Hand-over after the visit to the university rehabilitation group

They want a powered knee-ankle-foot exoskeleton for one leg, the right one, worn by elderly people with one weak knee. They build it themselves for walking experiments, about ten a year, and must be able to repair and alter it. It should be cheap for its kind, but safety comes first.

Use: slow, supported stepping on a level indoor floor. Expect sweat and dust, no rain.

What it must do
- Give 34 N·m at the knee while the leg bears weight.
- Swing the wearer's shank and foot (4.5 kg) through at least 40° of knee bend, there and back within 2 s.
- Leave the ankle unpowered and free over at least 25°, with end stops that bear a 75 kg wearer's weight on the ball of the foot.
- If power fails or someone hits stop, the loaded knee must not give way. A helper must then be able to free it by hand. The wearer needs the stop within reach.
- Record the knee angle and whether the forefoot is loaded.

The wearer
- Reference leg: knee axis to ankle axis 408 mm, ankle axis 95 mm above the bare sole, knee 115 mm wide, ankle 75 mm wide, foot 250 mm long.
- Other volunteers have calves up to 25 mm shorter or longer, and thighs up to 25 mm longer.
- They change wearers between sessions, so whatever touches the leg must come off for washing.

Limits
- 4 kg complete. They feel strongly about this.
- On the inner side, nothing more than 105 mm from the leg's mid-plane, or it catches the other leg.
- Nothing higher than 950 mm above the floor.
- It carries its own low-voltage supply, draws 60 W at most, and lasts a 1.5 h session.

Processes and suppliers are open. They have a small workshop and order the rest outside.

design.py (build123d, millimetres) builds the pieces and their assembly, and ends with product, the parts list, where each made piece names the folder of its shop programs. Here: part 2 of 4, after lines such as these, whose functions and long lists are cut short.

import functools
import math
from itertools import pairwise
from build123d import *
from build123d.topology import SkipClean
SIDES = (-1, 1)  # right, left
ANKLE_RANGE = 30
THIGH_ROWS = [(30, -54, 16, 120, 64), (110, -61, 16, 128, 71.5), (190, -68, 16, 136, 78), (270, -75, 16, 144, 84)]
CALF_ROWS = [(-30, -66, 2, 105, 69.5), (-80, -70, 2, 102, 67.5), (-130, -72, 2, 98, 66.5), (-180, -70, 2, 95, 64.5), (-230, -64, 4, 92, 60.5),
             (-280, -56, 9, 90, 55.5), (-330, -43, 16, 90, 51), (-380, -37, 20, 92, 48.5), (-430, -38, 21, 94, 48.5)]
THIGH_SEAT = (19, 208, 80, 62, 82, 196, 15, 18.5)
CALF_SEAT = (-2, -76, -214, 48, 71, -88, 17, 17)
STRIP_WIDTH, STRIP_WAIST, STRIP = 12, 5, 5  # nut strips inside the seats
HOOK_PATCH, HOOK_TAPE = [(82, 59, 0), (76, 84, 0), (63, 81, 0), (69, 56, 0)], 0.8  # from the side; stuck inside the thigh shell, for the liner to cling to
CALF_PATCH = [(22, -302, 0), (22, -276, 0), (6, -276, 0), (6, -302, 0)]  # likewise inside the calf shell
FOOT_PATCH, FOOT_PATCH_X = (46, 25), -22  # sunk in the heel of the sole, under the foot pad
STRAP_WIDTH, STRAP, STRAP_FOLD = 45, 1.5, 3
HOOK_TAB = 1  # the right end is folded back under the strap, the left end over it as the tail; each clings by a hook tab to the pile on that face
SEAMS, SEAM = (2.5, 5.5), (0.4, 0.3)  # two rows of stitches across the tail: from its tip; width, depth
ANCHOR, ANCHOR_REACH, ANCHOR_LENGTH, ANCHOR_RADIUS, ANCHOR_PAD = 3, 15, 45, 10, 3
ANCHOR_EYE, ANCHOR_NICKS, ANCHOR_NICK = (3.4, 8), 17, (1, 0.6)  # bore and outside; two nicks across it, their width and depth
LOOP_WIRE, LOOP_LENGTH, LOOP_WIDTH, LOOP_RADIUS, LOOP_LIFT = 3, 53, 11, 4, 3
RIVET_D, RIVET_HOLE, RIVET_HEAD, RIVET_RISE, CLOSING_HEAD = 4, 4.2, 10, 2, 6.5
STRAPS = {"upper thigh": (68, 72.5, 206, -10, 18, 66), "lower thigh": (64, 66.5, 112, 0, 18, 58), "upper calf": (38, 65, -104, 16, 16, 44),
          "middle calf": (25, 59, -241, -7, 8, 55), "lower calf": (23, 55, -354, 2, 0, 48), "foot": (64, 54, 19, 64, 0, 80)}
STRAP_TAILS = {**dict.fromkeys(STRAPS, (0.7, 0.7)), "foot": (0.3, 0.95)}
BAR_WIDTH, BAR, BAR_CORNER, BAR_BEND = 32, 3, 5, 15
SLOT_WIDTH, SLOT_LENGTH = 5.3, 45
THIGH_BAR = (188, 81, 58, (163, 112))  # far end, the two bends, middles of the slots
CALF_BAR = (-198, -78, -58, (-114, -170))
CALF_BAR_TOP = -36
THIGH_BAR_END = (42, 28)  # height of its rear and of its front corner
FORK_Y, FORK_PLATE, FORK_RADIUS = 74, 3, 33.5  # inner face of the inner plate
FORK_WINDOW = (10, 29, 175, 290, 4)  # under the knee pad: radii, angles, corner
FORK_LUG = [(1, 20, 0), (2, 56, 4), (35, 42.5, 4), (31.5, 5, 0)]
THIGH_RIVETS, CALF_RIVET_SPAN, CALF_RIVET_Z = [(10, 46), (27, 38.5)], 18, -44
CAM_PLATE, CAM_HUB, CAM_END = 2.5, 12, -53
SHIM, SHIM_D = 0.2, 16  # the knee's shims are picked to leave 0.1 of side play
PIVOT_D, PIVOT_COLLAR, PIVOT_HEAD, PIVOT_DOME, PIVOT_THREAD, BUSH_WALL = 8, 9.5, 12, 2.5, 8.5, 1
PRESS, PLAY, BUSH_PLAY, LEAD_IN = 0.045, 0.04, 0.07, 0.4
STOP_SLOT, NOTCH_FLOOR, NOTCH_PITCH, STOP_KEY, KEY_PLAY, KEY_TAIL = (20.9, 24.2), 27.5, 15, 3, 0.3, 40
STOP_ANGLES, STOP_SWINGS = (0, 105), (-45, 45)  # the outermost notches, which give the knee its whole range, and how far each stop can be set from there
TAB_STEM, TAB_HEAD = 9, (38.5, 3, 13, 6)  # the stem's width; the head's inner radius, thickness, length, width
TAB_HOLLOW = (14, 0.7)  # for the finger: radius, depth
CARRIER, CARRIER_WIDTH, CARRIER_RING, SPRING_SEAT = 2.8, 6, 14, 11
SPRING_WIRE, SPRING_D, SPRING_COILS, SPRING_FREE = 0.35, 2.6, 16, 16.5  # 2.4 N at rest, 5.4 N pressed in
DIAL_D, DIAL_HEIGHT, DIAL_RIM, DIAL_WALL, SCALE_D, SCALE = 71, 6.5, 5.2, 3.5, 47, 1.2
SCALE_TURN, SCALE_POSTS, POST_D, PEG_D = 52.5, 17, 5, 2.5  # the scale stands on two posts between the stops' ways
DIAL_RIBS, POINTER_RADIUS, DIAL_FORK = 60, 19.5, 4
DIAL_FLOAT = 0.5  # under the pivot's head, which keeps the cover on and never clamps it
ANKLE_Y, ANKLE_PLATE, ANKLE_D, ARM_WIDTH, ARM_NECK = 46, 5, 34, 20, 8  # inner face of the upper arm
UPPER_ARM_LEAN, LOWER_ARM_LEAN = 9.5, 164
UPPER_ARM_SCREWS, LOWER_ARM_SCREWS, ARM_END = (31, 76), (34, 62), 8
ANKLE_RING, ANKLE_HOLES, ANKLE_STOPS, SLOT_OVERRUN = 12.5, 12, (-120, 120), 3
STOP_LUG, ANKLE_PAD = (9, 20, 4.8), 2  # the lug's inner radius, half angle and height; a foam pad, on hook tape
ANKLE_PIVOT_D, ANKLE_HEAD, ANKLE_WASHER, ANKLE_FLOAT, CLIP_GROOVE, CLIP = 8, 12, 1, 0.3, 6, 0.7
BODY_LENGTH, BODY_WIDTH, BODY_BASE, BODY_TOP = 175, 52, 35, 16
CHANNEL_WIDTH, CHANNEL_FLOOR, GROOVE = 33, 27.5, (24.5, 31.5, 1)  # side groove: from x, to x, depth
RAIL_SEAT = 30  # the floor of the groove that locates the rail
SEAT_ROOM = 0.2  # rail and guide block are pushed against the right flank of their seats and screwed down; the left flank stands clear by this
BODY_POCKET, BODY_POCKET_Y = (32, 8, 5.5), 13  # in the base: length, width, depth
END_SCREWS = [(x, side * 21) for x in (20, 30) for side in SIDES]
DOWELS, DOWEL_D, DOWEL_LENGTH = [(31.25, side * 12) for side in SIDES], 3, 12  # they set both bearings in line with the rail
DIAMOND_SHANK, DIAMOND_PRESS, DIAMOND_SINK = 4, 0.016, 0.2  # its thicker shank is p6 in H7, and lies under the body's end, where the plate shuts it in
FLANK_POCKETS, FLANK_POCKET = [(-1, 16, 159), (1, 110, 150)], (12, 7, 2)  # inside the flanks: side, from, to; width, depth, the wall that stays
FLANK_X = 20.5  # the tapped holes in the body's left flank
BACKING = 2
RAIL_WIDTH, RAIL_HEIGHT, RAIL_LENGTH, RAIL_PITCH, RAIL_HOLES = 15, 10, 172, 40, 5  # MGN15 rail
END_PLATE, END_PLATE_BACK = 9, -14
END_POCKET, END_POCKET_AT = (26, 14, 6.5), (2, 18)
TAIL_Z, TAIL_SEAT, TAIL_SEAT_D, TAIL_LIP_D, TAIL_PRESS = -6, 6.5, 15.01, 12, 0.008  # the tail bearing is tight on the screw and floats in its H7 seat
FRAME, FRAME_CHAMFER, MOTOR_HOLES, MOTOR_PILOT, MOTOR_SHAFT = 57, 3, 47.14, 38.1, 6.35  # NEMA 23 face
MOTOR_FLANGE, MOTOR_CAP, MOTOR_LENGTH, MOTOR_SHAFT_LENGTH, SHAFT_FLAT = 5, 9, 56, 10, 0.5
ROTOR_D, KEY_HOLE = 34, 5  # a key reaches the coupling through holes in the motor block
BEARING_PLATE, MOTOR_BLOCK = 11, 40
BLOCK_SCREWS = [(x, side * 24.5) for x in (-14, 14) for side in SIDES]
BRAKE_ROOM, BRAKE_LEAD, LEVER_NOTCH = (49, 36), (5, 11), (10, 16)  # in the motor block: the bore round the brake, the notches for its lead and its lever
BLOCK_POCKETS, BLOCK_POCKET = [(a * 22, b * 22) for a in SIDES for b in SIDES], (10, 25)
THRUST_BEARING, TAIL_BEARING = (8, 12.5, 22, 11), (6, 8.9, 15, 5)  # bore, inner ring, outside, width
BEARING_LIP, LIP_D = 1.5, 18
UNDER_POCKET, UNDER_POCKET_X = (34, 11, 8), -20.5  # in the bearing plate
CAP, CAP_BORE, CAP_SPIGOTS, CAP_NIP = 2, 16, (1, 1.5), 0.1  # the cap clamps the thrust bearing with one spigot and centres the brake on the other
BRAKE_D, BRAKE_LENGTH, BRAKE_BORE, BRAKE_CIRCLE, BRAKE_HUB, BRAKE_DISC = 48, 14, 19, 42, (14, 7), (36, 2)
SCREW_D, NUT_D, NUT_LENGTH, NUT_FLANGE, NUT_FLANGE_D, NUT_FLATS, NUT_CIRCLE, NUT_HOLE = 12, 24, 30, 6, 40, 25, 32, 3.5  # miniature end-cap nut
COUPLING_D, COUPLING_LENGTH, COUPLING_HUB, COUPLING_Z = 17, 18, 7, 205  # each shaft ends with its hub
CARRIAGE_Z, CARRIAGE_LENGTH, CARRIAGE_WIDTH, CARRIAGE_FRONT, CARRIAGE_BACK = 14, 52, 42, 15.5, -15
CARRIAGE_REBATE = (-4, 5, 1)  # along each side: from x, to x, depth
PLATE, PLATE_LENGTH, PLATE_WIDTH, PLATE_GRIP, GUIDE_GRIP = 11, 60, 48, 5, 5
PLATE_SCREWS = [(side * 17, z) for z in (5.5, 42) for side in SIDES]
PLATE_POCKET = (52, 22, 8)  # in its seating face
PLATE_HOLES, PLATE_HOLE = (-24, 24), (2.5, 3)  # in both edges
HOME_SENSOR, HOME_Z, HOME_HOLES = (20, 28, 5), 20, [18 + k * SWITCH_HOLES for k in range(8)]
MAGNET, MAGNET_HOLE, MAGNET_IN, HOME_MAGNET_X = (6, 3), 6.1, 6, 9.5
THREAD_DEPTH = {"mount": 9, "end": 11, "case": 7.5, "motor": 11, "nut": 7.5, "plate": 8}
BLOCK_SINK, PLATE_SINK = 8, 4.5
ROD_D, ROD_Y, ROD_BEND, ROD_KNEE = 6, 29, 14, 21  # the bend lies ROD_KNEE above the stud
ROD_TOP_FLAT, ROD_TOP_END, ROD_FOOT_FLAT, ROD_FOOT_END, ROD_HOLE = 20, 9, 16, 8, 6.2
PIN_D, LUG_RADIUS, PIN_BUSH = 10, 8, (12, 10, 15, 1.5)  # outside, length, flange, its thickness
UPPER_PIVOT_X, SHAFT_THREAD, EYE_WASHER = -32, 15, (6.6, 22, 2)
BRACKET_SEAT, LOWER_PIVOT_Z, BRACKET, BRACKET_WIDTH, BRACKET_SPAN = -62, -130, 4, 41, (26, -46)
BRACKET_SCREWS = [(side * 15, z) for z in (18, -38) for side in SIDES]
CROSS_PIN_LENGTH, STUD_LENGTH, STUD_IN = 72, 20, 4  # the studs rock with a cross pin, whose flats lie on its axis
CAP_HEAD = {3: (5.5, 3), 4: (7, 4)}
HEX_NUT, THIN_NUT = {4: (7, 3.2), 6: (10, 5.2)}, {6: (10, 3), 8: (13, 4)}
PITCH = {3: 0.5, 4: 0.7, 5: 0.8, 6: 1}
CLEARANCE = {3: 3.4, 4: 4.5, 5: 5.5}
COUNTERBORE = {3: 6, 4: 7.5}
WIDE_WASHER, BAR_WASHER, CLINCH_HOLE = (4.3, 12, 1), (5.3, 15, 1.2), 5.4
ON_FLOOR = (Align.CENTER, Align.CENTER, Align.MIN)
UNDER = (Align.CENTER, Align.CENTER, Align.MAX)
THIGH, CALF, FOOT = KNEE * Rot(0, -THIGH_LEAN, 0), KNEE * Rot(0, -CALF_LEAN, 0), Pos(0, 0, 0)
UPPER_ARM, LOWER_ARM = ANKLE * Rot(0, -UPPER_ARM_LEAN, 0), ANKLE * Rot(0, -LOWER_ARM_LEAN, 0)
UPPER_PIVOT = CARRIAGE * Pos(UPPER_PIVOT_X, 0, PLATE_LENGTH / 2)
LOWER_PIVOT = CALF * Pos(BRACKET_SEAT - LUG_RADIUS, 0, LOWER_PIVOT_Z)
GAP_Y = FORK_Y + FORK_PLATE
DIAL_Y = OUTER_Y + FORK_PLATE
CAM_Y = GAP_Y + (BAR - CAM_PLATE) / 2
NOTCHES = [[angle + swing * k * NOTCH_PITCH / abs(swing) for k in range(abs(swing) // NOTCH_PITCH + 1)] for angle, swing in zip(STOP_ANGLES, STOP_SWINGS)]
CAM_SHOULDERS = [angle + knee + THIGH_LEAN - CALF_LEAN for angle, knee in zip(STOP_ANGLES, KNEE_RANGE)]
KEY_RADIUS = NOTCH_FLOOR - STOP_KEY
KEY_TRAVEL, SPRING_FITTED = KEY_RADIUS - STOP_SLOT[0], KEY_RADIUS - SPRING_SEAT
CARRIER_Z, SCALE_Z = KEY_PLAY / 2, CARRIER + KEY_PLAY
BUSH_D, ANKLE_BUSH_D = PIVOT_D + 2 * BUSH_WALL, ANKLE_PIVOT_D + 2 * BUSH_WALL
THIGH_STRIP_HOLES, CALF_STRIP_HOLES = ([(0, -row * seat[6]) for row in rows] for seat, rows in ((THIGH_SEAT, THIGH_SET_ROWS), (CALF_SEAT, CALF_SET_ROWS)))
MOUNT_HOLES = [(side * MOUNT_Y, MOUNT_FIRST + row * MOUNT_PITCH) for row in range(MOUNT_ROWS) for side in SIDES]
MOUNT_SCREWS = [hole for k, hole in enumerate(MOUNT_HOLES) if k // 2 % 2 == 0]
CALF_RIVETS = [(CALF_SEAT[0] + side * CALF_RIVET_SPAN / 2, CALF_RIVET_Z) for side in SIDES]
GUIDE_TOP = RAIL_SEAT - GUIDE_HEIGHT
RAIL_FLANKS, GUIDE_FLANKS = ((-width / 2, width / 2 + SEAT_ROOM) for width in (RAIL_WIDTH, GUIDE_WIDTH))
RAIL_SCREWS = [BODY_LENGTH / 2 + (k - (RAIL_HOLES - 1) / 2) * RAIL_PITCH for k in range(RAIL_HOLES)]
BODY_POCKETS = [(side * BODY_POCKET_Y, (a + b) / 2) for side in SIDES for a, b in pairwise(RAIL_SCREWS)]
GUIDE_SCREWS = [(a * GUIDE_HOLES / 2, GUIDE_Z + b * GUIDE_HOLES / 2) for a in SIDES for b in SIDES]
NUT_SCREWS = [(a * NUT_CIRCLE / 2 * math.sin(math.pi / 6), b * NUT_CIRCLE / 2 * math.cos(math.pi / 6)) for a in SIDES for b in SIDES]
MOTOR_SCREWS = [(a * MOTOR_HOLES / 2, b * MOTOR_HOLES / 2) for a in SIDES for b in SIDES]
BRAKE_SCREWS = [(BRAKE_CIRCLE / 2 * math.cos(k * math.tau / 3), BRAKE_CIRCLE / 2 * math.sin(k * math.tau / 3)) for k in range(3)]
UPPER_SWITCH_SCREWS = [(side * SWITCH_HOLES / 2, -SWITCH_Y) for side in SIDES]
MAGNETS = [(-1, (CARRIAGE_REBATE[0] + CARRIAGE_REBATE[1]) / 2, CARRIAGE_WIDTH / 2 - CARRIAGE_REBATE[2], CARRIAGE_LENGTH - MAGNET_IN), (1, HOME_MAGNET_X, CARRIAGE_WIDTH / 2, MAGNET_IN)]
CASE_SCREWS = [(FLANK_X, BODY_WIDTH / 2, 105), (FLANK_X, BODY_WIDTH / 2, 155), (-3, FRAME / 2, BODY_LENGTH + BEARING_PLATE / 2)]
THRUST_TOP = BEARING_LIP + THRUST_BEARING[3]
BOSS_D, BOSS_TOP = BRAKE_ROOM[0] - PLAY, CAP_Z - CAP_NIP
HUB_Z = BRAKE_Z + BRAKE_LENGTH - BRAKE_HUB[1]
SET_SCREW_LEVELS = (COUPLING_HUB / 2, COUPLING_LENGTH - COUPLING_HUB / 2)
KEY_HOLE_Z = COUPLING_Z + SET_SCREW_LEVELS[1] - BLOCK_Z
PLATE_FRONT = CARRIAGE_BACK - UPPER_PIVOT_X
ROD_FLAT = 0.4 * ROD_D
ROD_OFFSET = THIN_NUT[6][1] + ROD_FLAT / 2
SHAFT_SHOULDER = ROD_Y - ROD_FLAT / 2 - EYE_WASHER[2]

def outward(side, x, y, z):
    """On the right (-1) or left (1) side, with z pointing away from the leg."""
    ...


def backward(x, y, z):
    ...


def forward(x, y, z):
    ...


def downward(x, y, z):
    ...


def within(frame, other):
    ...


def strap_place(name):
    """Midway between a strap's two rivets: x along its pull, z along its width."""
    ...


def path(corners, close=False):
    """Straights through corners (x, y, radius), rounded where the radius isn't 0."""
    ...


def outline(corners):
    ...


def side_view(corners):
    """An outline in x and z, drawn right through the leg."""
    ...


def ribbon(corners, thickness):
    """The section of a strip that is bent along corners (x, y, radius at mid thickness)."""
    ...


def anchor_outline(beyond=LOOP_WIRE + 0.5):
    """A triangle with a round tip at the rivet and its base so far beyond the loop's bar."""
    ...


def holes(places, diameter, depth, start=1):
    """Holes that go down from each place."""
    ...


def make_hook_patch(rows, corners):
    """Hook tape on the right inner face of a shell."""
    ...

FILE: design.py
def make_right_calf_patch():
    return make_hook_patch(CALF_ROWS, CALF_PATCH)


def make_left_calf_patch():
    with BuildPart() as patch:
        add(make_right_calf_patch())
        mirror(about=Plane.XZ, mode=Mode.REPLACE)
    return patch.part


def make_foot_patch():
    with BuildPart() as patch:
        with BuildSketch():
            RectangleRounded(*FOOT_PATCH, 3)
        extrude(amount=HOOK_TAPE)
    return patch.part


def make_right_hook_patch():
    return make_hook_patch(THIGH_ROWS, HOOK_PATCH)


def make_left_hook_patch():
    with BuildPart() as patch:
        add(make_right_hook_patch())
        mirror(about=Plane.XZ, mode=Mode.REPLACE)
    return patch.part


def strap_lines(name):
    """The middle surfaces of a strap and of its two hook tabs, seen along their width.
    The strap starts at its inner end, goes round the right loop, over the limb and round the left loop, and comes back as the tail."""
    _, y, _, _, toe_in, reach = STRAPS[name]
    way, out = Vector(1, 0).rotate(Axis.Z, -toe_in), Vector(0, 1).rotate(Axis.Z, -toe_in)
    wire = Vector(0, y) + way * (ANCHOR_REACH + LOOP_WIDTH) + out * LOOP_LIFT
    back = wire - way * (LOOP_WIRE / 2 + STRAP / 2)
    inner, outer = back - out * STRAP_FOLD, back + out * STRAP_FOLD
    shoulder = inner + way * max((reach - inner.X) * 0.5, 14)
    crown = Vector(reach - STRAP / 2, wire.Y * 0.3)
    slope = (crown - shoulder).normalized()
    normal = Vector(-slope.Y, slope.X)
    tab, tail = (STRAP + HOOK_TAB) / 2, STRAP + HOOK_TAB

    def on_flank(lift, share):
        return crown + (shoulder - crown) * share + normal * lift

    def at_shoulder(lift, fold, radius):
        start = on_flank(lift, 1)
        return start + slope * ((fold - start).dot(out) / slope.dot(out)), radius

    def at_crown(lift):
        return crown + (normal + Vector(1, 0)) * lift / (1 + normal.X), 22 + lift

    def on(side, *corners):
        return [(point.X, side * point.Y, radius) for point, radius in corners]

    tuck, folds, (tail_end, tab_end) = at_shoulder(-tail, inner, 6), [(inner, STRAP_FOLD), (outer, STRAP_FOLD)], STRAP_TAILS[name]
    strap = (on(-1, (Vector(crown.X - tail, 0), 0), at_crown(-tail), tuck, *folds, at_shoulder(0, outer, 6), at_crown(0))
             + on(1, at_crown(0), at_shoulder(0, inner, 8), *folds, at_shoulder(tail, outer, 8), at_crown(tail)) + on(-1, at_crown(tail), (on_flank(tail, tail_end), 0)))
    return strap, *[on(-1, (Vector(crown.X + lift, 0), 0), at_crown(lift), (on_flank(lift, tab_end), 0)) for lift in (tab, -tab)]


def make_strap(name):
    line = strap_lines(name)[0]
    before, tip = (Vector(corner[:2]) for corner in line[-2:])
    with BuildPart() as strap:
        extrude(ribbon(line, STRAP), amount=STRAP_WIDTH / 2, both=True)
        with BuildSketch(Plane(tip, x_dir=before - tip, z_dir=(0, 0, 1))):
            with Locations(*[(seam, -STRAP / 2) for seam in SEAMS]):
                Rectangle(SEAM[0], 2 * SEAM[1])
        extrude(amount=STRAP_WIDTH / 2 - 2, both=True, mode=Mode.SUBTRACT)
    return strap.part


def make_hook_tab(name, end=1):
    """Sewn to the tail (1) or to the inner end (2); it clings to the strap's pile wherever that end is laid down."""
    with BuildPart() as tab:
        extrude(ribbon(strap_lines(name)[end], HOOK_TAB), amount=STRAP_WIDTH / 2 - 1, both=True)
    return tab.part


def make_upper_thigh_strap():
    return make_strap("upper thigh")


def make_lower_thigh_strap():
    return make_strap("lower thigh")


def make_upper_calf_strap():
    return make_strap("upper calf")


def make_middle_calf_strap():
    return make_strap("middle calf")


def make_lower_calf_strap():
    return make_strap("lower calf")


def make_foot_strap():
    return make_strap("foot")


def make_strap_anchor():
    """A tab that ends in a hook. The loop goes in from below, with nothing to bend; the pull draws it into the eye, and the shell shuts the mouth."""
    (bore, outside), eye = ANCHOR_EYE, Pos(ANCHOR_REACH, LOOP_LIFT) * Rot(0, 0, 45)
    with BuildPart() as anchor:
        with BuildSketch(Plane.XZ):
            with Locations(eye):
                Circle(outside / 2)
                Rectangle(2 * outside, outside, align=(Align.MAX, Align.CENTER))
            Rectangle(2 * ANCHOR_REACH, outside, align=Align.MIN, mode=Mode.INTERSECT)
            with Locations((ANCHOR_REACH, 0)):
                Rectangle(ANCHOR_LENGTH, ANCHOR, align=(Align.MAX, Align.MIN))
            # the mouth
            with Locations(eye):
                Circle(bore / 2, mode=Mode.SUBTRACT)
                Rectangle(outside, bore, align=(Align.MAX, Align.CENTER), mode=Mode.SUBTRACT)
            with Locations((ANCHOR_REACH + KEY_PLAY, 0)):
                Rectangle(bore, LOOP_LIFT, align=(Align.MAX, Align.CENTER), mode=Mode.SUBTRACT)
        extrude(amount=ANCHOR_LENGTH / 2, both=True)
        extrude(anchor_outline(outside), amount=outside, mode=Mode.INTERSECT)
        with Locations(*[(ANCHOR_REACH, side * ANCHOR_NICKS, LOOP_LIFT + outside / 2) for side in SIDES]):
            Box(outside, *ANCHOR_NICK, align=UNDER, mode=Mode.SUBTRACT)
        with Locations((0, 0, ANCHOR)):
            Hole(RIVET_HOLE / 2)
    return anchor.part


def make_strap_loop():
    with BuildPart() as loop:
        with BuildSketch(Plane.XZ):
            Circle(LOOP_WIRE / 2)
        half = LOOP_LENGTH / 2
        sweep(path=path([(0, 0, 0), (0, half, LOOP_RADIUS), (LOOP_WIDTH, half, LOOP_RADIUS), (LOOP_WIDTH, 0, 0)]))
        mirror(about=Plane.XZ)
    return loop.part


# ================================================================ side bars and knee hinges
def bar_line(far, first, second, near, seat_y, hinge_y):
    """A side bar's middle surface from the front: y, height, bend radius."""
    radius = BAR_BEND + BAR / 2
    return [(seat_y + BAR / 2, far, 0), (seat_y + BAR / 2, first, radius), (hinge_y + BAR / 2, second, radius), (hinge_y + BAR / 2, near, 0)]


THIGH_BAR_LINE = bar_line(*THIGH_BAR[:3], THIGH_BAR_END[1], THIGH_SEAT[4], GAP_Y)
CALF_BAR_LINE = bar_line(*CALF_BAR[:3], CALF_BAR_TOP, CALF_SEAT[4], CAM_Y - BAR)


def bar_outline(middle, far, rear, front):
    left, right = middle - BAR_WIDTH / 2, middle + BAR_WIDTH / 2
    return [(left, rear, 2), (right, front, 2), (right, far, BAR_CORNER), (left, far, BAR_CORNER)]


THIGH_BAR_OUTLINE = bar_outline(THIGH_SEAT[0], THIGH_BAR[0], *THIGH_BAR_END)
CALF_BAR_OUTLINE = bar_outline(0, CALF_BAR[0], CALF_BAR_TOP, CALF_BAR_TOP)
CALF_BAR_RIVETS = [(x - CALF_SEAT[0], z) for x, z in CALF_RIVETS]


def make_bar(line, corners, middle, slots, rivets, side):
    with BuildPart() as bar:
        extrude(Plane.YZ.offset(middle) * ribbon([(side * y, z, radius) for y, z, radius in line], BAR), amount=BAR_WIDTH, both=True)
        add(side_view(corners), mode=Mode.INTERSECT)
        with BuildSketch(Plane.XZ):
            with Locations(*[(middle, z) for z in slots]):
                SlotOverall(SLOT_LENGTH, SLOT_WIDTH, rotation=90)
            with Locations(*rivets):
                Circle(RIVET_HOLE / 2)
        extrude(amount=100, both=True, mode=Mode.SUBTRACT)
    return bar.part


def make_right_thigh_bar():
    return make_bar(THIGH_BAR_LINE, THIGH_BAR_OUTLINE, THIGH_SEAT[0], THIGH_BAR[3], THIGH_RIVETS, -1)


def make_left_thigh_bar():
    with BuildPart() as bar:
        add(make_right_thigh_bar())
        mirror(about=Plane.XZ, mode=Mode.REPLACE)
    return bar.part


def make_calf_bar():
    return make_bar(CALF_BAR_LINE, CALF_BAR_OUTLINE, 0, CALF_BAR[3], CALF_BAR_RIVETS, -1)


def make_strip(points):
    """A thread for each row that a side bar's two screws can use; it holds the shell round their sleeves."""
    levels = [y for _, y in points]
    with BuildPart() as strip:
        with BuildSketch():
            for high, low in ((levels[0], levels[2]), (levels[3], levels[5])):
                with Locations((0, (high + low) / 2)):
                    SlotCenterToCenter(high - low, STRIP_WIDTH, rotation=90)
            with Locations((0, levels[2])):
                Rectangle(STRIP_WAIST, levels[2] - levels[3], align=(Align.CENTER, Align.MAX))
            with Locations(*points):
                Circle(2.5, mode=Mode.SUBTRACT)
        extrude(amount=STRIP)
    return strip.part


def make_nut_strip():
    return make_strip(THIGH_STRIP_HOLES)


def make_calf_nut_strip():
    return make_strip(CALF_STRIP_HOLES)


def polar(radius, angle):
    return (radius * math.cos(math.radians(angle)), radius * math.sin(math.radians(angle)))


def sector(inner, outer, start, end, margin=0):
    """Part of a ring; its ends lie parallel to two radii, the margin beyond them."""
    arcs = []
    for radius in (inner, outer):
        more = math.degrees(math.asin(margin / radius))
        arcs.append(Edge.make_three_point_arc(*[polar(radius, angle) for angle in (start - more, (start + end) / 2, end + more)]))
    face = Face(Wire([*arcs, *[Edge.make_line(arcs[0] @ tip, arcs[1] @ tip) for tip in (0, 1)]]))
    return face if face.normal_at().Z > 0 else -face


def fork_outline():
    """A disc with a lug for the thigh bar, and for each stop a slot with notches in its outer edge; the key's corners seat in their round ends."""
    width = STOP_KEY + KEY_PLAY
    crown = NOTCH_FLOOR - math.sqrt(width ** 2 - STOP_KEY ** 2) / 2
    with BuildSketch() as sketch:
        Circle(FORK_RADIUS)
        add(outline(FORK_LUG))
        for notches in NOTCHES:
            add(sector(*STOP_SLOT, min(notches), max(notches), width / 2), mode=Mode.SUBTRACT)
            with Locations(*[Rot(0, 0, angle) * Pos(crown, 0) for angle in notches]):
                Rectangle(STOP_KEY + 1, width, align=(Align.MAX, Align.CENTER), mode=Mode.SUBTRACT)
                Circle(width / 2, mode=Mode.SUBTRACT)
        Circle(PIVOT_D / 2, mode=Mode.SUBTRACT)
        with Locations(*THIGH_RIVETS):
            Circle(RIVET_HOLE / 2, mode=Mode.SUBTRACT)
    return sketch.face()


def make_inner_knee_plate():
    with BuildPart() as plate:
        extrude(fork_outline(), amount=FORK_PLATE)
        with BuildSketch() as window:
            add(sector(*FORK_WINDOW[:4]))
            fillet(window.vertices(), FORK_WINDOW[4])
        extrude(amount=FORK_PLATE, mode=Mode.SUBTRACT)
    return plate.part


def make_outer_knee_plate():
    with BuildPart() as plate:
        extrude(fork_outline(), amount=FORK_PLATE)
        with Locations(*[(*polar(side * SCALE_POSTS, SCALE_TURN), FORK_PLATE) for side in SIDES]):
            Hole((PEG_D + KEY_PLAY) / 2)
    return plate.part


def cam_outline():
    """A hub, a sector whose two shoulders meet the stops, and a tongue for the calf bar."""
    rear, front, rim = CALF_SEAT[0] - BAR_WIDTH / 2, CALF_SEAT[0] + BAR_WIDTH / 2, NOTCH_FLOOR
    with BuildSketch() as sketch:
        Circle(rim)
        for angle, flank in zip(CAM_SHOULDERS, SIDES):
            with Locations(Rot(0, 0, angle) * Pos(rim, flank * (STOP_KEY / 2 - rim))):
                Rectangle(2 * rim, 2 * rim, mode=Mode.SUBTRACT)
        Circle(CAM_HUB)
        add(outline([(rear, -rim * 0.75, 0), (rear, CAM_END, 3), (front, CAM_END, 3), (front, -rim * 0.75, 0)]))
    return sketch.face()


def make_cam_plate():
    with BuildPart() as plate:
        extrude(cam_outline(), amount=CAM_PLATE)
        with Locations((0, 0, CAM_PLATE)):
            Hole(BUSH_D / 2)
        with Locations(*[(x, z, CAM_PLATE) for x, z in CALF_RIVETS]):
            Hole(RIVET_HOLE / 2)
    return plate.part


def turned(profile):
    """A solid about z from a closed half section (radius, z)."""
    with BuildPart() as piece:
        with BuildSketch(Plane.XZ):
            Polygon(*profile, align=None)
        revolve(axis=Axis.Z)
    return piece.part


def hinge_bush_profile(bore, length):
    inside, outside, edge = bore / 2, (bore + PRESS) / 2 + BUSH_WALL, 0.2
    return [(inside, 0), (outside - edge, 0), (outside, edge), (outside, length), (inside, length)]


def make_knee_bush():
    return turned(hinge_bush_profile(PIVOT_D, CAM_PLATE))


FORK = DIAL_Y - FORK_Y
PIVOT_NECK = FORK + DIAL_HEIGHT + DIAL_FLOAT
PIVOT_RIM = PIVOT_NECK + 0.4


def knee_pivot_profile():
    """From its end, inside the leg, to the rim of its head: the journal, as long as the fork is thick, and a collar that the dial's parts turn on."""
    journal, collar, head = (PIVOT_D - BUSH_PLAY) / 2, PIVOT_COLLAR / 2, PIVOT_HEAD / 2
    return [(journal - 0.3, 0), (journal, 0.3), (journal, FORK), (collar, FORK), (collar, PIVOT_NECK), (head, PIVOT_NECK), (head, PIVOT_RIM)]


def make_knee_pivot():
    profile, crown = knee_pivot_profile(), (0, PIVOT_RIM + PIVOT_DOME)
    with BuildPart() as pivot:
        with BuildSketch(Plane.XZ):
            with BuildLine():
                Polyline(crown, (0, 0), *profile)
                TangentArc(crown, profile[-1], tangent=(1, 0))
            make_face()
        revolve(axis=Axis.Z)
        add(tapped([downward(0, 0, 0)], 4, PIVOT_THREAD), mode=Mode.SUBTRACT)
    return pivot.part


# The stops and the dial are drawn about the knee's axis, from the outer plate's face
def make_stop_key():
    """Lies in a notch of both fork plates, where the cam plate's shoulder meets its flank; its tail between the plates keeps it captive."""
    with BuildPart() as key:
        with BuildSketch():
            with Locations((KEY_RADIUS, KEY_PLAY / 2 - FORK)):
                Rectangle(STOP_KEY, FORK + CARRIER - KEY_PLAY / 2, align=Align.MIN)
            with Locations((KEY_RADIUS, -FORK / 2)):
                Rectangle(KEY_TAIL - KEY_RADIUS, BAR - KEY_PLAY, align=(Align.MIN, Align.CENTER))
        extrude(amount=STOP_KEY)
    return key.part


def make_stop_tab():
    """The stop key's button, alike either way round; pressed in, it stays outside the cam plate's sector."""
    radius, thickness, length, width = TAB_HEAD
    with BuildPart() as tab:
        with BuildSketch():
            with Locations((radius + thickness / 2, 0)):
                RectangleRounded(thickness, length, 1.2)
            with Locations((radius + thickness + TAB_HOLLOW[0] - TAB_HOLLOW[1], 0)):
                Circle(TAB_HOLLOW[0], mode=Mode.SUBTRACT)
        extrude(amount=width / 2, both=True)
        with Locations((radius, 0, 0)):
            Box(radius - FORK_RADIUS - KEY_TRAVEL - KEY_PLAY, TAB_STEM, width, align=(Align.MAX, Align.CENTER, Align.CENTER))
            Box(radius - NOTCH_FLOOR - KEY_TRAVEL - KEY_PLAY, TAB_STEM, BAR - 2 * KEY_PLAY, align=(Align.MAX, Align.CENTER, Align.CENTER))
        with Locations((KEY_TAIL, 0, 0)):
            Box(KEY_TAIL, STOP_KEY + KEY_PLAY / 2, BAR - KEY_PLAY / 2, align=(Align.MAX, Align.CENTER, Align.CENTER), mode=Mode.SUBTRACT)
    return tab.part


def make_stop_carrier():
    """Swings round the pivot with its key, and seats the key's spring. The ring is half as thick as the arm, so that a second carrier lies upside down on it."""
    with BuildPart() as carrier:
        with BuildSketch():
            Circle(CARRIER_RING / 2)
            Rectangle(SPRING_SEAT, CARRIER_WIDTH, align=(Align.MIN, Align.CENTER))
            Circle((PIVOT_COLLAR + KEY_PLAY) / 2, mode=Mode.SUBTRACT)
        extrude(amount=(CARRIER - KEY_PLAY) / 2)
        with BuildSketch():
            with Locations((NOTCH_FLOOR, 0)):
                Rectangle(NOTCH_FLOOR - CARRIER_RING / 2 - KEY_PLAY, CARRIER_WIDTH, align=(Align.MAX, Align.CENTER))
                Rectangle(NOTCH_FLOOR - SPRING_SEAT, STOP_KEY + KEY_PLAY, align=(Align.MAX, Align.CENTER), mode=Mode.SUBTRACT)
        extrude(amount=CARRIER)
    return carrier.part


def make_stop_spring():
    return make_ring(SPRING_D - 2 * SPRING_WIRE, SPRING_D, SPRING_FITTED)

def make_dial_scale():
    """Its x runs through the posts; the ticks lie where the notches do."""
    top = SCALE_Z + SCALE
    with BuildPart() as scale_disc:
        with Locations((0, 0, SCALE_Z)):
            Cylinder(SCALE_D / 2, SCALE, align=ON_FLOOR)
        with Locations(*[(side * SCALE_POSTS, 0, 0) for side in SIDES]):
            Cylinder(POST_D / 2, SCALE_Z, align=ON_FLOOR)
            Cylinder(PEG_D / 2, FORK_PLATE - KEY_PLAY, align=UNDER)
        with BuildSketch(Plane.XY.offset(top)):
            with Locations(*[Rot(0, 0, angle - SCALE_TURN) * Pos(15, 0) for angle in range(STOP_ANGLES[1], STOP_ANGLES[0] + 361, NOTCH_PITCH)]):
                Rectangle(11, 0.7)
        extrude(amount=-0.3, mode=Mode.SUBTRACT)
        with Locations((0, 0, top)):
            Hole((PIVOT_COLLAR + KEY_PLAY) / 2)
    return scale_disc.part


def make_right_dial_cover():
    """Turns with the calf, so that its pointer shows the knee's angle on the scale."""
    rim, lens, hole, room = DIAL_D / 2, SCALE_D / 2 + 1.5, (PIVOT_COLLAR + KEY_PLAY) / 2, SCALE_D / 2 + KEY_PLAY
    ceiling, ledge = SCALE_Z + SCALE + KEY_PLAY, SCALE_Z + KEY_PLAY / 2
    with BuildPart() as cover:
        with BuildSketch(Plane.XZ):
            add(outline([(hole, ceiling, 0), (room, ceiling, 0), (room, ledge, 0), (rim - DIAL_WALL, ledge, 0), (rim - DIAL_WALL, KEY_PLAY, 0), (rim, KEY_PLAY, 0),
                         (rim, DIAL_RIM, 2), (lens + 1, DIAL_RIM, 0), (lens, DIAL_HEIGHT, 0), (hole, DIAL_HEIGHT, 0)]))
        revolve(axis=Axis.Z)
        # a fork reaches past the outer plate's rim and straddles the cam plate's tongue
        with BuildSketch(Plane.XY.offset(KEY_PLAY)):
            Circle(rim)
            Circle(FORK_RADIUS + KEY_PLAY, mode=Mode.SUBTRACT)
            with Locations((CALF_SEAT[0], -rim)):
                Rectangle(BAR_WIDTH + 2 * DIAL_FORK, rim, mode=Mode.INTERSECT)
        extrude(amount=CAM_Y - DIAL_Y - KEY_PLAY)
        with Locations((CALF_SEAT[0], -rim, CAM_Y + CAM_PLATE - DIAL_Y)):
            Box(BAR_WIDTH + KEY_PLAY, rim, BAR, align=UNDER, mode=Mode.SUBTRACT)
        with BuildSketch(Plane.XY.offset(DIAL_RIM)):
            with PolarLocations(lens + 5, DIAL_RIBS):
                Rectangle(6, 1.3)
        extrude(amount=-0.6, mode=Mode.SUBTRACT)
        # pointer, and the ring round the pivot's head
        with BuildSketch(Plane.XY.offset(ceiling)):
            with Locations((0, -POINTER_RADIUS)):
                Circle(6)
            Polygon((-3, -POINTER_RADIUS), (0, -rim + 3), (3, -POINTER_RADIUS), align=None)
        extrude(amount=DIAL_HEIGHT + 0.8 - ceiling)
        with BuildSketch(Plane.XY.offset(DIAL_HEIGHT)):
            Circle(PIVOT_HEAD / 2 + 2.5)
            Circle(PIVOT_HEAD / 2 + 1, mode=Mode.SUBTRACT)
        extrude(amount=0.8)
        with Locations((0, -POINTER_RADIUS, DIAL_HEIGHT + 0.8)):
            Cylinder(4, 0.8, align=UNDER, mode=Mode.SUBTRACT)
    return cover.part


def make_left_dial_cover():
    with BuildPart() as cover:
        add(make_right_dial_cover())
        mirror(about=Plane.XZ, mode=Mode.REPLACE)
    return cover.part


# ================================================================ ankle hinges
def arm_outline(last_screw):
    with BuildSketch() as sketch:
        Circle(ANKLE_D / 2)
        add(outline([(-ARM_WIDTH / 2, 0, 0), (ARM_WIDTH / 2, 0, 0), (ARM_WIDTH / 2, last_screw + ARM_END, 8), (-ARM_WIDTH / 2, last_screw + ARM_END, 8)]))
        fillet([corner for corner in sketch.vertices() if 0 < corner.Y < ANKLE_D / 2], ARM_NECK)
    return sketch.face()


def ring_point(angle):
    """On an ankle disc's ring of holes, at an angle from its arm."""
    return (-ANKLE_RING * math.sin(math.radians(angle)), ANKLE_RING * math.cos(math.radians(angle)))


STOP_HOLES = [ring_point(k * 360 / ANKLE_HOLES) for k in range(1, ANKLE_HOLES)]


def stop_slots():
    """The lower arm's two screws run clear in these; moved on by one hole, they hold the foot for resting."""
    slots = []
    for stop in ANKLE_STOPS:
        start = stop + LOWER_ARM_LEAN - UPPER_ARM_LEAN - SLOT_OVERRUN
        with BuildSketch() as slot:
            SlotArc(Edge.make_three_point_arc(*[ring_point(start + share * (ANKLE_RANGE + 2 * SLOT_OVERRUN)) for share in (0, 0.5, 1)]), 3.4)
        slots.append(slot.face())
    return slots


def stop_lug():
    """On the lower arm's inner face, with radial flanks: it takes the wearer's weight at both ends of the ankle's range."""
    slope = math.tan(math.radians(STOP_LUG[1]))
    return outline([(side * y * slope, y, 0) for side in SIDES for y in (STOP_LUG[0], ANKLE_D / 2)[::side]])


def stop_notch():
    """In the upper arm's rim, for the lug."""
    start = 90 + LOWER_ARM_LEAN - UPPER_ARM_LEAN - STOP_LUG[1]
    return sector(STOP_LUG[0] - KEY_PLAY, ANKLE_D, start, start + 2 * STOP_LUG[1] + ANKLE_RANGE)


ARM_RIVET = within(UPPER_ARM, CALF * strap_place("lower calf")).position


def make_upper_ankle_arm():
    with BuildPart() as arm:
        extrude(arm_outline(UPPER_ARM_SCREWS[1]), amount=ANKLE_PLATE)
        extrude([*stop_slots(), stop_notch()], amount=ANKLE_PLATE, both=True, mode=Mode.SUBTRACT)
        with Locations((0, 0, ANKLE_PLATE)):
            Hole(ANKLE_BUSH_D / 2)
        with Locations(*[(0, z, ANKLE_PLATE) for z in UPPER_ARM_SCREWS]):
            Hole(2)
        with Locations((ARM_RIVET.X, ARM_RIVET.Z, ANKLE_PLATE)):
            Hole(RIVET_HOLE / 2)
    return arm.part


def make_lower_ankle_arm():
    with BuildPart() as arm:
        extrude(arm_outline(LOWER_ARM_SCREWS[1]), amount=ANKLE_PLATE)
        extrude(stop_lug(), amount=-STOP_LUG[2])
        with Locations((0, 0, ANKLE_PLATE)):
            Hole(ANKLE_PIVOT_D / 2)
        with Locations(*[(0, z, ANKLE_PLATE) for z in LOWER_ARM_SCREWS]):
            Hole(2)
        with Locations(*[(x, y, ANKLE_PLATE) for x, y in STOP_HOLES]):
            Hole(1.5)
    return arm.part


def make_ankle_bush():
    return turned(hinge_bush_profile(ANKLE_PIVOT_D, ANKLE_PLATE))


ANKLE_GRIP = ANKLE_WASHER + 2 * (ANKLE_PLATE + SHIM) + ANKLE_FLOAT


def ankle_pivot_profile():
    """From the head, outside, inward: pressed in the lower arm, journal, and the groove of its clip."""
    head, seat, journal, groove = ANKLE_HEAD / 2, (ANKLE_PIVOT_D + PRESS) / 2, (ANKLE_PIVOT_D - BUSH_PLAY) / 2, CLIP_GROOVE / 2
    step, end = ANKLE_WASHER + ANKLE_PLATE, ANKLE_GRIP + CLIP + 1.2
    return [(0, -1.5), (head - 0.6, -1.5), (head, -0.9), (head, 0), (seat, 0), (seat, step - 0.3), (journal, step), (journal, ANKLE_GRIP), (groove, ANKLE_GRIP),
            (groove, ANKLE_GRIP + CLIP + 0.05), (journal, ANKLE_GRIP + CLIP + 0.05), (journal, end - 0.3), (journal - 0.3, end), (0, end)]


def make_ankle_pivot():
    return turned(ankle_pivot_profile())


# ================================================================ slide
def make_slide_body():
    groove_from, groove_to, groove_depth = GROOVE
    with BuildPart() as body:
        with BuildSketch():
            with Locations((BODY_TOP, 0)):
                Rectangle(BODY_BASE - BODY_TOP, BODY_WIDTH, align=(Align.MIN, Align.CENTER))
                Rectangle(CHANNEL_FLOOR - BODY_TOP, CHANNEL_WIDTH, align=(Align.MIN, Align.CENTER), mode=Mode.SUBTRACT)
            with Locations((BODY_TOP, RAIL_FLANKS[0])):
                Rectangle(RAIL_SEAT - BODY_TOP, RAIL_WIDTH + SEAT_ROOM, align=Align.MIN, mode=Mode.SUBTRACT)
            with Locations(*[((groove_from + groove_to) / 2, side * BODY_WIDTH / 2) for side in SIDES]):
                Rectangle(groove_to - groove_from, 2 * groove_depth, mode=Mode.SUBTRACT)
        extrude(amount=BODY_LENGTH)
        with Locations(*[backward(RAIL_SEAT, 0, z) for z in RAIL_SCREWS]):
            Hole(1.5)
        add(pockets([forward(BODY_BASE, y, z) * Rot(0, 0, 90) for y, z in BODY_POCKETS], *BODY_POCKET), mode=Mode.SUBTRACT)
        for point, length in FLANK_ROOMS:
            add(pockets([backward(*point) * Rot(0, 0, 90)], length, *FLANK_POCKET[:2]), mode=Mode.SUBTRACT)
        add(tapped([forward(BODY_BASE, y, z) for y, z in MOUNT_HOLES], 4, THREAD_DEPTH["mount"]), mode=Mode.SUBTRACT)
        add(tapped(body_ends(END_SCREWS), 4, THREAD_DEPTH["end"]), mode=Mode.SUBTRACT)
        for point, diameter, depth in PIN_HOLES:
            add(holes(body_ends([point]), diameter, depth), mode=Mode.SUBTRACT)
        flank = (BODY_WIDTH - CHANNEL_WIDTH) / 2
        add(holes(HOME_PLACES, 3, flank) + holes([outward(1, *point) for point in CASE_SCREWS[:2]], 4, flank), mode=Mode.SUBTRACT)
    return body.part


PIN_HOLES = [(DOWELS[0], DOWEL_D, DOWEL_LENGTH / 2), (DOWELS[1], DIAMOND_SHANK, DOWEL_LENGTH / 2 + DIAMOND_SINK)]
HOME_PLACES = [outward(1, FLANK_X, BODY_WIDTH / 2, z) for z in HOME_HOLES]
FLANK_ROOMS = [((BODY_TOP, side * ((BODY_WIDTH - FLANK_POCKET[0]) / 2 - FLANK_POCKET[2]), (start + end) / 2), end - start) for side, start, end in FLANK_POCKETS]
POCKET_CORNER = 3


def body_ends(points):
    return [place for x, y in points for place in (Pos(x, y, BODY_LENGTH), downward(x, y, 0))]


def pockets(places, length, width, depth):
    """Milled pockets that go down from each place, with their length along its x."""
    with BuildPart() as pocket:
        with BuildSketch():
            RectangleRounded(length, width, POCKET_CORNER)
        extrude(amount=-depth)
    return [pocket.part.moved(place) for place in places]


def tapped(places, size, depth):
    """Blind tapped holes: the thread, and the tap drill two pitches deeper with its point."""
    core, floor = (size - PITCH[size]) / 2, depth + 2 * PITCH[size]
    hole = turned([(0, 0), (size / 2, 0), (size / 2, -depth), (core, -depth), (core, -floor), (0, -floor - core * math.tan(math.radians(20)))])
    return [hole.moved(place) for place in places]


def bores(places, diameter, depth):
    """Bores that go down from each place, with a lead-in."""
    radius = diameter / 2
    bore = turned([(0, 0), (radius + LEAD_IN, 0), (radius, -LEAD_IN), (radius, -depth), (0, -depth)])
    return [bore.moved(place) for place in places]


def make_backing_plate():
    with BuildPart() as plate:
        with BuildSketch():
            with Locations((0, (MOUNT_SCREWS[0][1] + MOUNT_SCREWS[-1][1]) / 2)):
                RectangleRounded(BODY_WIDTH, MOUNT_SCREWS[-1][1] - MOUNT_SCREWS[0][1] + 12, 5)
            with Locations(*MOUNT_HOLES):
                Circle(CLEARANCE[4] / 2, mode=Mode.SUBTRACT)
            with Locations(*[(0, (a[1] + b[1]) / 2) for a, b in pairwise(MOUNT_SCREWS[::2])]):
                RectangleRounded(33, 51, 8, mode=Mode.SUBTRACT)
        extrude(amount=BACKING)
    return plate.part


def plate_outline(back):
    """The slide's end plates: as wide as the motor, flush with the body's base."""
    half, cut = FRAME / 2, FRAME_CHAMFER
    return [(BODY_BASE, -half + cut, 0), (BODY_BASE, half - cut, 0), (BODY_BASE - cut, half, 0), (back + cut, half, 0), (back, half - cut, 0), (back, -half + cut, 0),
            (back + cut, -half, 0), (BODY_BASE - cut, -half, 0)]


END_POCKETS = [(END_POCKET_AT[0], side * END_POCKET_AT[1]) for side in SIDES]


def make_end_plate():
    with BuildPart() as plate:
        extrude(outline(plate_outline(END_PLATE_BACK)), amount=-END_PLATE)
        add(bores([Location()], TAIL_SEAT_D, TAIL_SEAT), mode=Mode.SUBTRACT)
        Hole(TAIL_LIP_D / 2)
        with Locations(*[downward(x, y, -END_PLATE) for x, y in END_SCREWS]):
            CounterBoreHole(CLEARANCE[4] / 2, COUNTERBORE[4] / 2, CAP_HEAD[4][1])
        with Locations(*DOWELS):
            Hole(DOWEL_D / 2)
        add(pockets([Pos(x, y) for x, y in END_POCKETS], *END_POCKET), mode=Mode.SUBTRACT)
    return plate.part


PLATE_EDGE = Pos(0, 0, -BODY_LENGTH) * outward(1, *CASE_SCREWS[2])


def make_bearing_plate():
    with BuildPart() as plate:
        extrude(outline(plate_outline(-FRAME / 2)), amount=BEARING_PLATE)
        # the boss is the motor block's pilot
        Cylinder(BOSS_D / 2, BOSS_TOP, align=ON_FLOOR)
        chamfer(plate.faces().sort_by(Axis.Z)[-1].edges(), LEAD_IN)
        add(bores([Pos(0, 0, BOSS_TOP)], THRUST_BEARING[2], BOSS_TOP - BEARING_LIP), mode=Mode.SUBTRACT)
        Hole(LIP_D / 2)
        add(holes([Pos(x, y, BOSS_TOP) for x, y in BRAKE_SCREWS], 3, BOSS_TOP) + tapped([PLATE_EDGE], 4, THREAD_DEPTH["case"]), mode=Mode.SUBTRACT)
        add(holes([Pos(x, y, BEARING_PLATE) for x, y in END_SCREWS], COUNTERBORE[4], PLATE_SINK, 0), mode=Mode.SUBTRACT)
        add(pockets([downward(UNDER_POCKET_X, 0, 0) * Rot(0, 0, 90)], *UNDER_POCKET), mode=Mode.SUBTRACT)
        for points, diameter in ((END_SCREWS, CLEARANCE[4]), (BLOCK_SCREWS + UPPER_SWITCH_SCREWS, 3), (DOWELS, DOWEL_D)):
            add(holes([Pos(x, y, BEARING_PLATE) for x, y in points], diameter, BEARING_PLATE, 0), mode=Mode.SUBTRACT)
    return plate.part


def bearing_cap_profile():
    """From the spigot that bears on the thrust bearing's outer ring, over the flange, to the brake's spigot."""
    lower, upper, flange, edge = (THRUST_BEARING[2] - PLAY) / 2, (BRAKE_BORE - PLAY) / 2, BRAKE_D / 2, 0.3
    low, high = -CAP_SPIGOTS[0], CAP + CAP_SPIGOTS[1]
    return [(LIP_D / 2, low), (lower - edge, low), (lower, low + edge), (lower, 0), (flange, 0), (flange, CAP), (upper, CAP), (upper, high - edge), (upper - edge, high),
            (CAP_BORE / 2, high), (CAP_BORE / 2, 0), (LIP_D / 2, 0)]


def make_bearing_cap():
    with BuildPart() as cap:
        add(turned(bearing_cap_profile()))
        with Locations(*[(x, y, CAP) for x, y in BRAKE_SCREWS]):
            Hole(CLEARANCE[3] / 2)
    return cap.part


def block_outline():
    half, cut = FRAME / 2, FRAME_CHAMFER
    return [(a * x, a * y, 0) for a in SIDES for x, y in ((half, cut - half), (half, half - cut), (half - cut, half), (cut - half, half))]


KEY_HOLES = [outward(1, 0, FRAME / 2, KEY_HOLE_Z), backward(-FRAME / 2, 0, KEY_HOLE_Z)]


def make_motor_block():
    with BuildPart() as block:
        extrude(outline(block_outline()), amount=MOTOR_BLOCK)
        add(bores([Pos(0, 0, MOTOR_BLOCK)], MOTOR_PILOT, MOTOR_BLOCK) + bores([downward(0, 0, 0)], *BRAKE_ROOM), mode=Mode.SUBTRACT)
        with Locations(*[(x, y, MOTOR_BLOCK) for x, y in BLOCK_SCREWS]):
            CounterBoreHole(CLEARANCE[3] / 2, COUNTERBORE[3] / 2, BLOCK_SINK)
        add(tapped([Pos(x, y, MOTOR_BLOCK) for x, y in MOTOR_SCREWS], 5, THREAD_DEPTH["motor"]), mode=Mode.SUBTRACT)
        add(holes(KEY_HOLES, KEY_HOLE, 12) + holes([downward(x, y, 0) for x, y in BLOCK_POCKETS], *BLOCK_POCKET), mode=Mode.SUBTRACT)
        Box(BRAKE_LEAD[0], FRAME, BRAKE_LEAD[1], align=(Align.CENTER, Align.MIN, Align.MIN), mode=Mode.SUBTRACT)
        Box(FRAME, *LEVER_NOTCH, align=(Align.MAX, Align.CENTER, Align.MIN), mode=Mode.SUBTRACT)
    return block.part


def carriage_outline():
    """Two lips straddle the guide block; the right one locates it."""
    half, (right, left) = CARRIAGE_WIDTH / 2, GUIDE_FLANKS
    return [(GUIDE_TOP, left, 0), (CARRIAGE_FRONT, left, 0), (CARRIAGE_FRONT, half, 0), (CARRIAGE_BACK, half, 0), (CARRIAGE_BACK, -half, 0), (CARRIAGE_FRONT, -half, 0),
            (CARRIAGE_FRONT, right, 0), (GUIDE_TOP, right, 0)]


def make_carriage():
    start, end, depth = CARRIAGE_REBATE
    with BuildPart() as carriage:
        with BuildSketch():
            add(outline(carriage_outline()))
            with Locations(*[((start + end) / 2, side * CARRIAGE_WIDTH / 2) for side in SIDES]):
                Rectangle(end - start, 2 * depth, mode=Mode.SUBTRACT)
        extrude(amount=CARRIAGE_LENGTH)
        add(bores([Pos(0, 0, CARRIAGE_LENGTH)], NUT_D, CARRIAGE_LENGTH), mode=Mode.SUBTRACT)
        # the guide block's screws go in before the nut, through its bore
        with Locations(*[backward(CARRIAGE_BACK, y, z) for y, z in GUIDE_SCREWS]):
            CounterBoreHole(CLEARANCE[3] / 2, COUNTERBORE[3] / 2, GUIDE_TOP - GUIDE_GRIP - CARRIAGE_BACK)
        add(tapped([Pos(x, y, CARRIAGE_LENGTH) for x, y in NUT_SCREWS], 3, THREAD_DEPTH["nut"]), mode=Mode.SUBTRACT)
        add(tapped([backward(CARRIAGE_BACK, y, z) for y, z in PLATE_SCREWS], 4, THREAD_DEPTH["plate"]), mode=Mode.SUBTRACT)
        add(holes([outward(*magnet) for magnet in MAGNETS], MAGNET_HOLE, MAGNET[1]), mode=Mode.SUBTRACT)
    return carriage.part


def lug_outline(base):
    """Round the pin at the origin, and straight down to a plate at x = base."""
    with BuildSketch() as sketch:
        Circle(LUG_RADIUS)
        Rectangle(base, 2 * LUG_RADIUS, align=(Align.MIN, Align.CENTER))
    return sketch.face()


EDGE_HOLES = [outward(side, PLATE_FRONT - PLATE_GRIP / 2, PLATE_WIDTH / 2, z) for side in SIDES for z in PLATE_HOLES]


def make_pivot_plate():
    """The rods' bracket on the carriage, about the pivot."""
    with BuildPart() as plate:
        with Locations((PLATE_FRONT - PLATE / 2, 0, 0)):
            Box(PLATE, PLATE_WIDTH, PLATE_LENGTH)
        extrude(Plane.XZ * lug_outline(PLATE_FRONT), amount=PLATE_WIDTH / 2, both=True)
        add(bores([outward(side, 0, PLATE_WIDTH / 2, 0) for side in SIDES], PIN_BUSH[0], PLATE_WIDTH / 2), mode=Mode.SUBTRACT)
        with Locations(*[backward(PLATE_FRONT - PLATE, y, z - PLATE_LENGTH / 2) for y, z in PLATE_SCREWS]):
            CounterBoreHole(CLEARANCE[4] / 2, COUNTERBORE[4] / 2, PLATE - PLATE_GRIP)
        add(pockets([forward(PLATE_FRONT, 0, 0) * Rot(0, 0, 90)], *PLATE_POCKET) + holes(EDGE_HOLES, *PLATE_HOLE), mode=Mode.SUBTRACT)
    return plate.part


def make_calf_bracket():
    """About the cross pin."""
    top, bottom = BRACKET_SPAN
    with BuildPart() as bracket:
        with Locations((LUG_RADIUS - BRACKET / 2, 0, (top + bottom) / 2)):
            Box(BRACKET, BRACKET_WIDTH, top - bottom)
        extrude(Plane.XZ * lug_outline(LUG_RADIUS), amount=BRACKET_WIDTH / 2, both=True)
        add(bores([outward(side, 0, BRACKET_WIDTH / 2, 0) for side in SIDES], PIN_BUSH[0], BRACKET_WIDTH / 2), mode=Mode.SUBTRACT)
        with Locations(*[backward(LUG_RADIUS - BRACKET, y, z) for y, z in BRACKET_SCREWS]):
            Hole(CLEARANCE[4] / 2)
    return bracket.part


def make_calf_backing():
    top, bottom = BRACKET_SPAN
    with BuildPart() as plate:
        with BuildSketch():
            with Locations((0, (top + bottom) / 2)):
                RectangleRounded(BRACKET_WIDTH + 2, top - bottom - 1, 5)
                SlotOverall(40, 22, rotation=90, mode=Mode.SUBTRACT)
            with Locations(*BRACKET_SCREWS):
                Circle(CLINCH_HOLE / 2, mode=Mode.SUBTRACT)
        extrude(amount=BACKING)
    return plate.part


def pin_bush_profile():
    outside, length, flange, rim = PIN_BUSH
    bore, seat = PIN_D / 2, (outside + PRESS) / 2
    return [(bore, rim), (flange / 2, rim), (flange / 2, 0), (seat, 0), (seat, 0.4 - length), (seat - 0.4, -length), (bore, -length)]


def make_pin_bush():
    return turned(pin_bush_profile())


def pivot_shaft_profile():
    radius, end = (PIN_D - BUSH_PLAY) / 2, SHAFT_SHOULDER + SHAFT_THREAD + EYE_WASHER[2]
    half = [(radius, SHAFT_SHOULDER - 0.3), (radius - 0.3, SHAFT_SHOULDER), (3, SHAFT_SHOULDER), (3, end - 0.7), (2.3, end), (0, end)]
    return [(r, -z) for r, z in half[::-1]] + half


def make_pivot_shaft():
    return turned(pivot_shaft_profile())


CROSS_PIN_LAND = BRACKET_WIDTH / 2 + PIN_BUSH[3]


def cross_pin_profile():
    radius, end = (PIN_D - BUSH_PLAY) / 2, CROSS_PIN_LENGTH / 2
    return [(0, -end), (radius - 0.5, -end), (radius, 0.5 - end), (radius, end - 0.5), (radius - 0.5, end), (0, end)]


def make_cross_pin():
    with BuildPart() as pin:
        add(turned(cross_pin_profile()))
        with Locations(*[(0, 0, side * (CROSS_PIN_LAND + 10)) for side in SIDES]):
            Box(PIN_D, PIN_D, 20, align=(Align.MAX, Align.CENTER, Align.CENTER), mode=Mode.SUBTRACT)
        with Locations(*[backward(0, 0, side * ROD_Y) for side in SIDES]):
            Hole(3)
    return pin.part


# The rod's flat stands upright, just behind the cross pin's axis, where the line of its force runs through it
CROSS_PIN = Pos(LOWER_PIVOT.position)
ROD_FOOT = CROSS_PIN * Pos(-ROD_OFFSET, 0, 0)
ROD_EYE = within(ROD_FOOT, UPPER_PIVOT).position
ROD_LEAN = math.degrees(math.atan2(-ROD_EYE.X, ROD_EYE.Z - ROD_KNEE))
ROD_RUN = math.hypot(ROD_EYE.X, ROD_EYE.Z - ROD_KNEE)


def flat_end(length):
    """A rod's end, hammered flat across x, from z = 0 up to where it is round again."""
    with BuildPart() as end:
        for z in (0, length):
            with BuildSketch(Plane.XY.offset(z)):
                RectangleRounded(ROD_FLAT, 1.96 * ROD_D, 0.04 * ROD_D)
        loft(ruled=True)
        for z, across, wide, radius in ((length, ROD_FLAT, 1.96 * ROD_D, 0.04 * ROD_D), (length + 1.2 * ROD_D, ROD_D, ROD_D, 0.495 * ROD_D)):
            with BuildSketch(Plane.XY.offset(z)):
                RectangleRounded(across, wide, radius)
        loft(ruled=True)
    return end.part


def make_rod():
    """About the hole for the stud; the upper eye is turned a quarter against it."""
    foot, top = ROD_FOOT_FLAT + 1.2 * ROD_D - ROD_FOOT_END, ROD_TOP_FLAT + 1.2 * ROD_D - ROD_TOP_END
    eye = Pos(0, 0, ROD_KNEE) * Rot(0, -ROD_LEAN, 0) * Pos(0, 0, ROD_RUN)
    neck = (eye * Pos(0, 0, -top)).position
    with BuildPart() as rod:
        with BuildSketch(Plane.XY.offset(foot)):
            Circle(ROD_D / 2)
        sweep(path=Plane.XZ * path([(0, foot, 0), (0, ROD_KNEE, ROD_BEND), (neck.X, neck.Z, 0)]))
        add(flat_end(ROD_FOOT_FLAT).moved(Pos(0, 0, -ROD_FOOT_END)))
        add(flat_end(ROD_TOP_FLAT).moved(eye * downward(0, 0, ROD_TOP_END) * Rot(0, 0, 90)))
        add(holes([forward(ROD_D, 0, 0), eye * outward(1, 0, ROD_D, 0)], ROD_HOLE, 2 * ROD_D), mode=Mode.SUBTRACT)
    return rod.part


# ================================================================ bought drive parts
def motor_section(fluted=True):
    with BuildSketch() as sketch:
        if fluted:
            RectangleRounded(FRAME - 0.6, FRAME - 0.6, 4)
            with Locations(*[(x * 1.14, y * 1.14) for x, y in MOTOR_SCREWS]):
                RectangleRounded(17, 17, 5, mode=Mode.SUBTRACT)
            chamfer([v for v in sketch.vertices() if max(abs(v.X), abs(v.Y)) > FRAME / 2 - 1], 1.5)
        else:
            RectangleRounded(FRAME - 0.6, FRAME - 0.6, 4)
    return sketch.face()


def make_motor_front_cap():
    with BuildPart() as cap:
        extrude(motor_section(False), amount=MOTOR_FLANGE)
        extrude(motor_section(), amount=MOTOR_CAP)
        Cylinder((MOTOR_PILOT - 0.04) / 2, 1.6, align=UNDER)
        with Locations((0, 0, MOTOR_CAP)):
            Hole(MOTOR_SHAFT / 2 + 0.03)
        with Locations(*[(x, y, MOTOR_FLANGE) for x, y in MOTOR_SCREWS]):
            Hole(2.55)
    return cap.part


def make_motor_stator():
    with BuildPart() as stator:
        extrude(motor_section(), amount=MOTOR_LENGTH - 2 * MOTOR_CAP)
        Cylinder(ROTOR_D / 2 + 0.1, MOTOR_LENGTH, align=ON_FLOOR, mode=Mode.SUBTRACT)
    return stator.part


def make_motor_rear_cap():
    with BuildPart() as cap:
        extrude(motor_section(), amount=MOTOR_CAP)
        chamfer(cap.faces().sort_by(Axis.Z)[-1].edges(), 0.6)
        Cylinder(MOTOR_SHAFT / 2 + 0.03, MOTOR_CAP - 2, align=ON_FLOOR, mode=Mode.SUBTRACT)
    return cap.part


def shaft_flats(z, length):
    """Two flats at a right angle, for the coupling's set screws and the brake's hub."""
    return [Solid.make_box(2, 8, length).moved(Rot(0, 0, angle) * Pos(MOTOR_SHAFT / 2 - SHAFT_FLAT, -4, z)) for angle in (90, 180)]


def make_motor_rotor():
    shaft, low, high = MOTOR_SHAFT / 2, MOTOR_CAP + 0.1, MOTOR_LENGTH - MOTOR_CAP - 0.1
    with BuildPart() as rotor:
        add(turned([(0, -MOTOR_SHAFT_LENGTH), (shaft, -MOTOR_SHAFT_LENGTH), (shaft, low), (ROTOR_D / 2, low), (ROTOR_D / 2, high), (shaft, high), (shaft, high + 6), (0, high + 6)]))
        add(shaft_flats(-MOTOR_SHAFT_LENGTH, COUPLING_HUB + 0.5), mode=Mode.SUBTRACT)
    return rotor.part


LOCKNUT_Z = BODY_LENGTH + THRUST_TOP + 1
THREAD_END, SCREW_END = LOCKNUT_Z + THIN_NUT[8][1] + 2, COUPLING_Z + COUPLING_HUB


def make_ball_screw():
    tail, journal, thread = (TAIL_BEARING[0] + TAIL_PRESS) / 2, THRUST_BEARING[0] / 2, SCREW_D / 2
    foot, shoulder, neck = TAIL_Z - 1, BODY_LENGTH + BEARING_LIP, THREAD_END
    with BuildPart() as screw:
        add(turned([(0, foot), (tail, foot), (tail, -1), (tail + 1, -1), (tail + 1, 1), (thread, 2), (thread, shoulder), (journal, shoulder), (journal, neck),
                    (MOTOR_SHAFT / 2, neck), (MOTOR_SHAFT / 2, SCREW_END), (0, SCREW_END)]))
        add(shaft_flats(HUB_Z, SCREW_END - HUB_Z), mode=Mode.SUBTRACT)
    return screw.part


def make_ball_nut():
    with BuildPart() as nut:
        with BuildSketch():
            Circle(NUT_FLANGE_D / 2)
            Rectangle(NUT_FLATS, NUT_FLANGE_D, mode=Mode.INTERSECT)
            with Locations(*NUT_SCREWS):
                Circle(NUT_HOLE / 2, mode=Mode.SUBTRACT)
        extrude(amount=NUT_FLANGE)
        Cylinder((NUT_D - PLAY) / 2, NUT_LENGTH - NUT_FLANGE, align=UNDER)
        with Locations((0, 0, NUT_FLANGE)):
            Hole(SCREW_D / 2 + 0.05)
    return nut.part


def make_ring(bore, outside, width):
    with BuildPart() as ring:
        with BuildSketch():
            Circle(outside / 2)
            Circle(bore / 2, mode=Mode.SUBTRACT)
        extrude(amount=width)
    return ring.part


def make_inner_ring(bearing):
    return make_ring(bearing[0], bearing[1], bearing[3])


def make_outer_ring(bearing):
    return make_ring(bearing[1] + 0.1, bearing[2], bearing[3])


def set_screw_places(radius):
    return [Rot(0, 0, angle) * forward(radius, 0, z) for z in SET_SCREW_LEVELS for angle in (90, 180)]


def make_coupling():
    """Two hubs, and between them the disc that slides on their tongues."""
    with BuildPart() as coupling:
        add(make_ring(MOTOR_SHAFT + 0.02, COUPLING_D, COUPLING_LENGTH))
        add(holes(set_screw_places(COUPLING_D / 2), 3, COUPLING_D / 2 - 2), mode=Mode.SUBTRACT)
        add([make_ring(COUPLING_D - 1, COUPLING_D, 0.2).moved(Pos(0, 0, z)) for z in (COUPLING_HUB, COUPLING_LENGTH - COUPLING_HUB - 0.2)], mode=Mode.SUBTRACT)
    return coupling.part
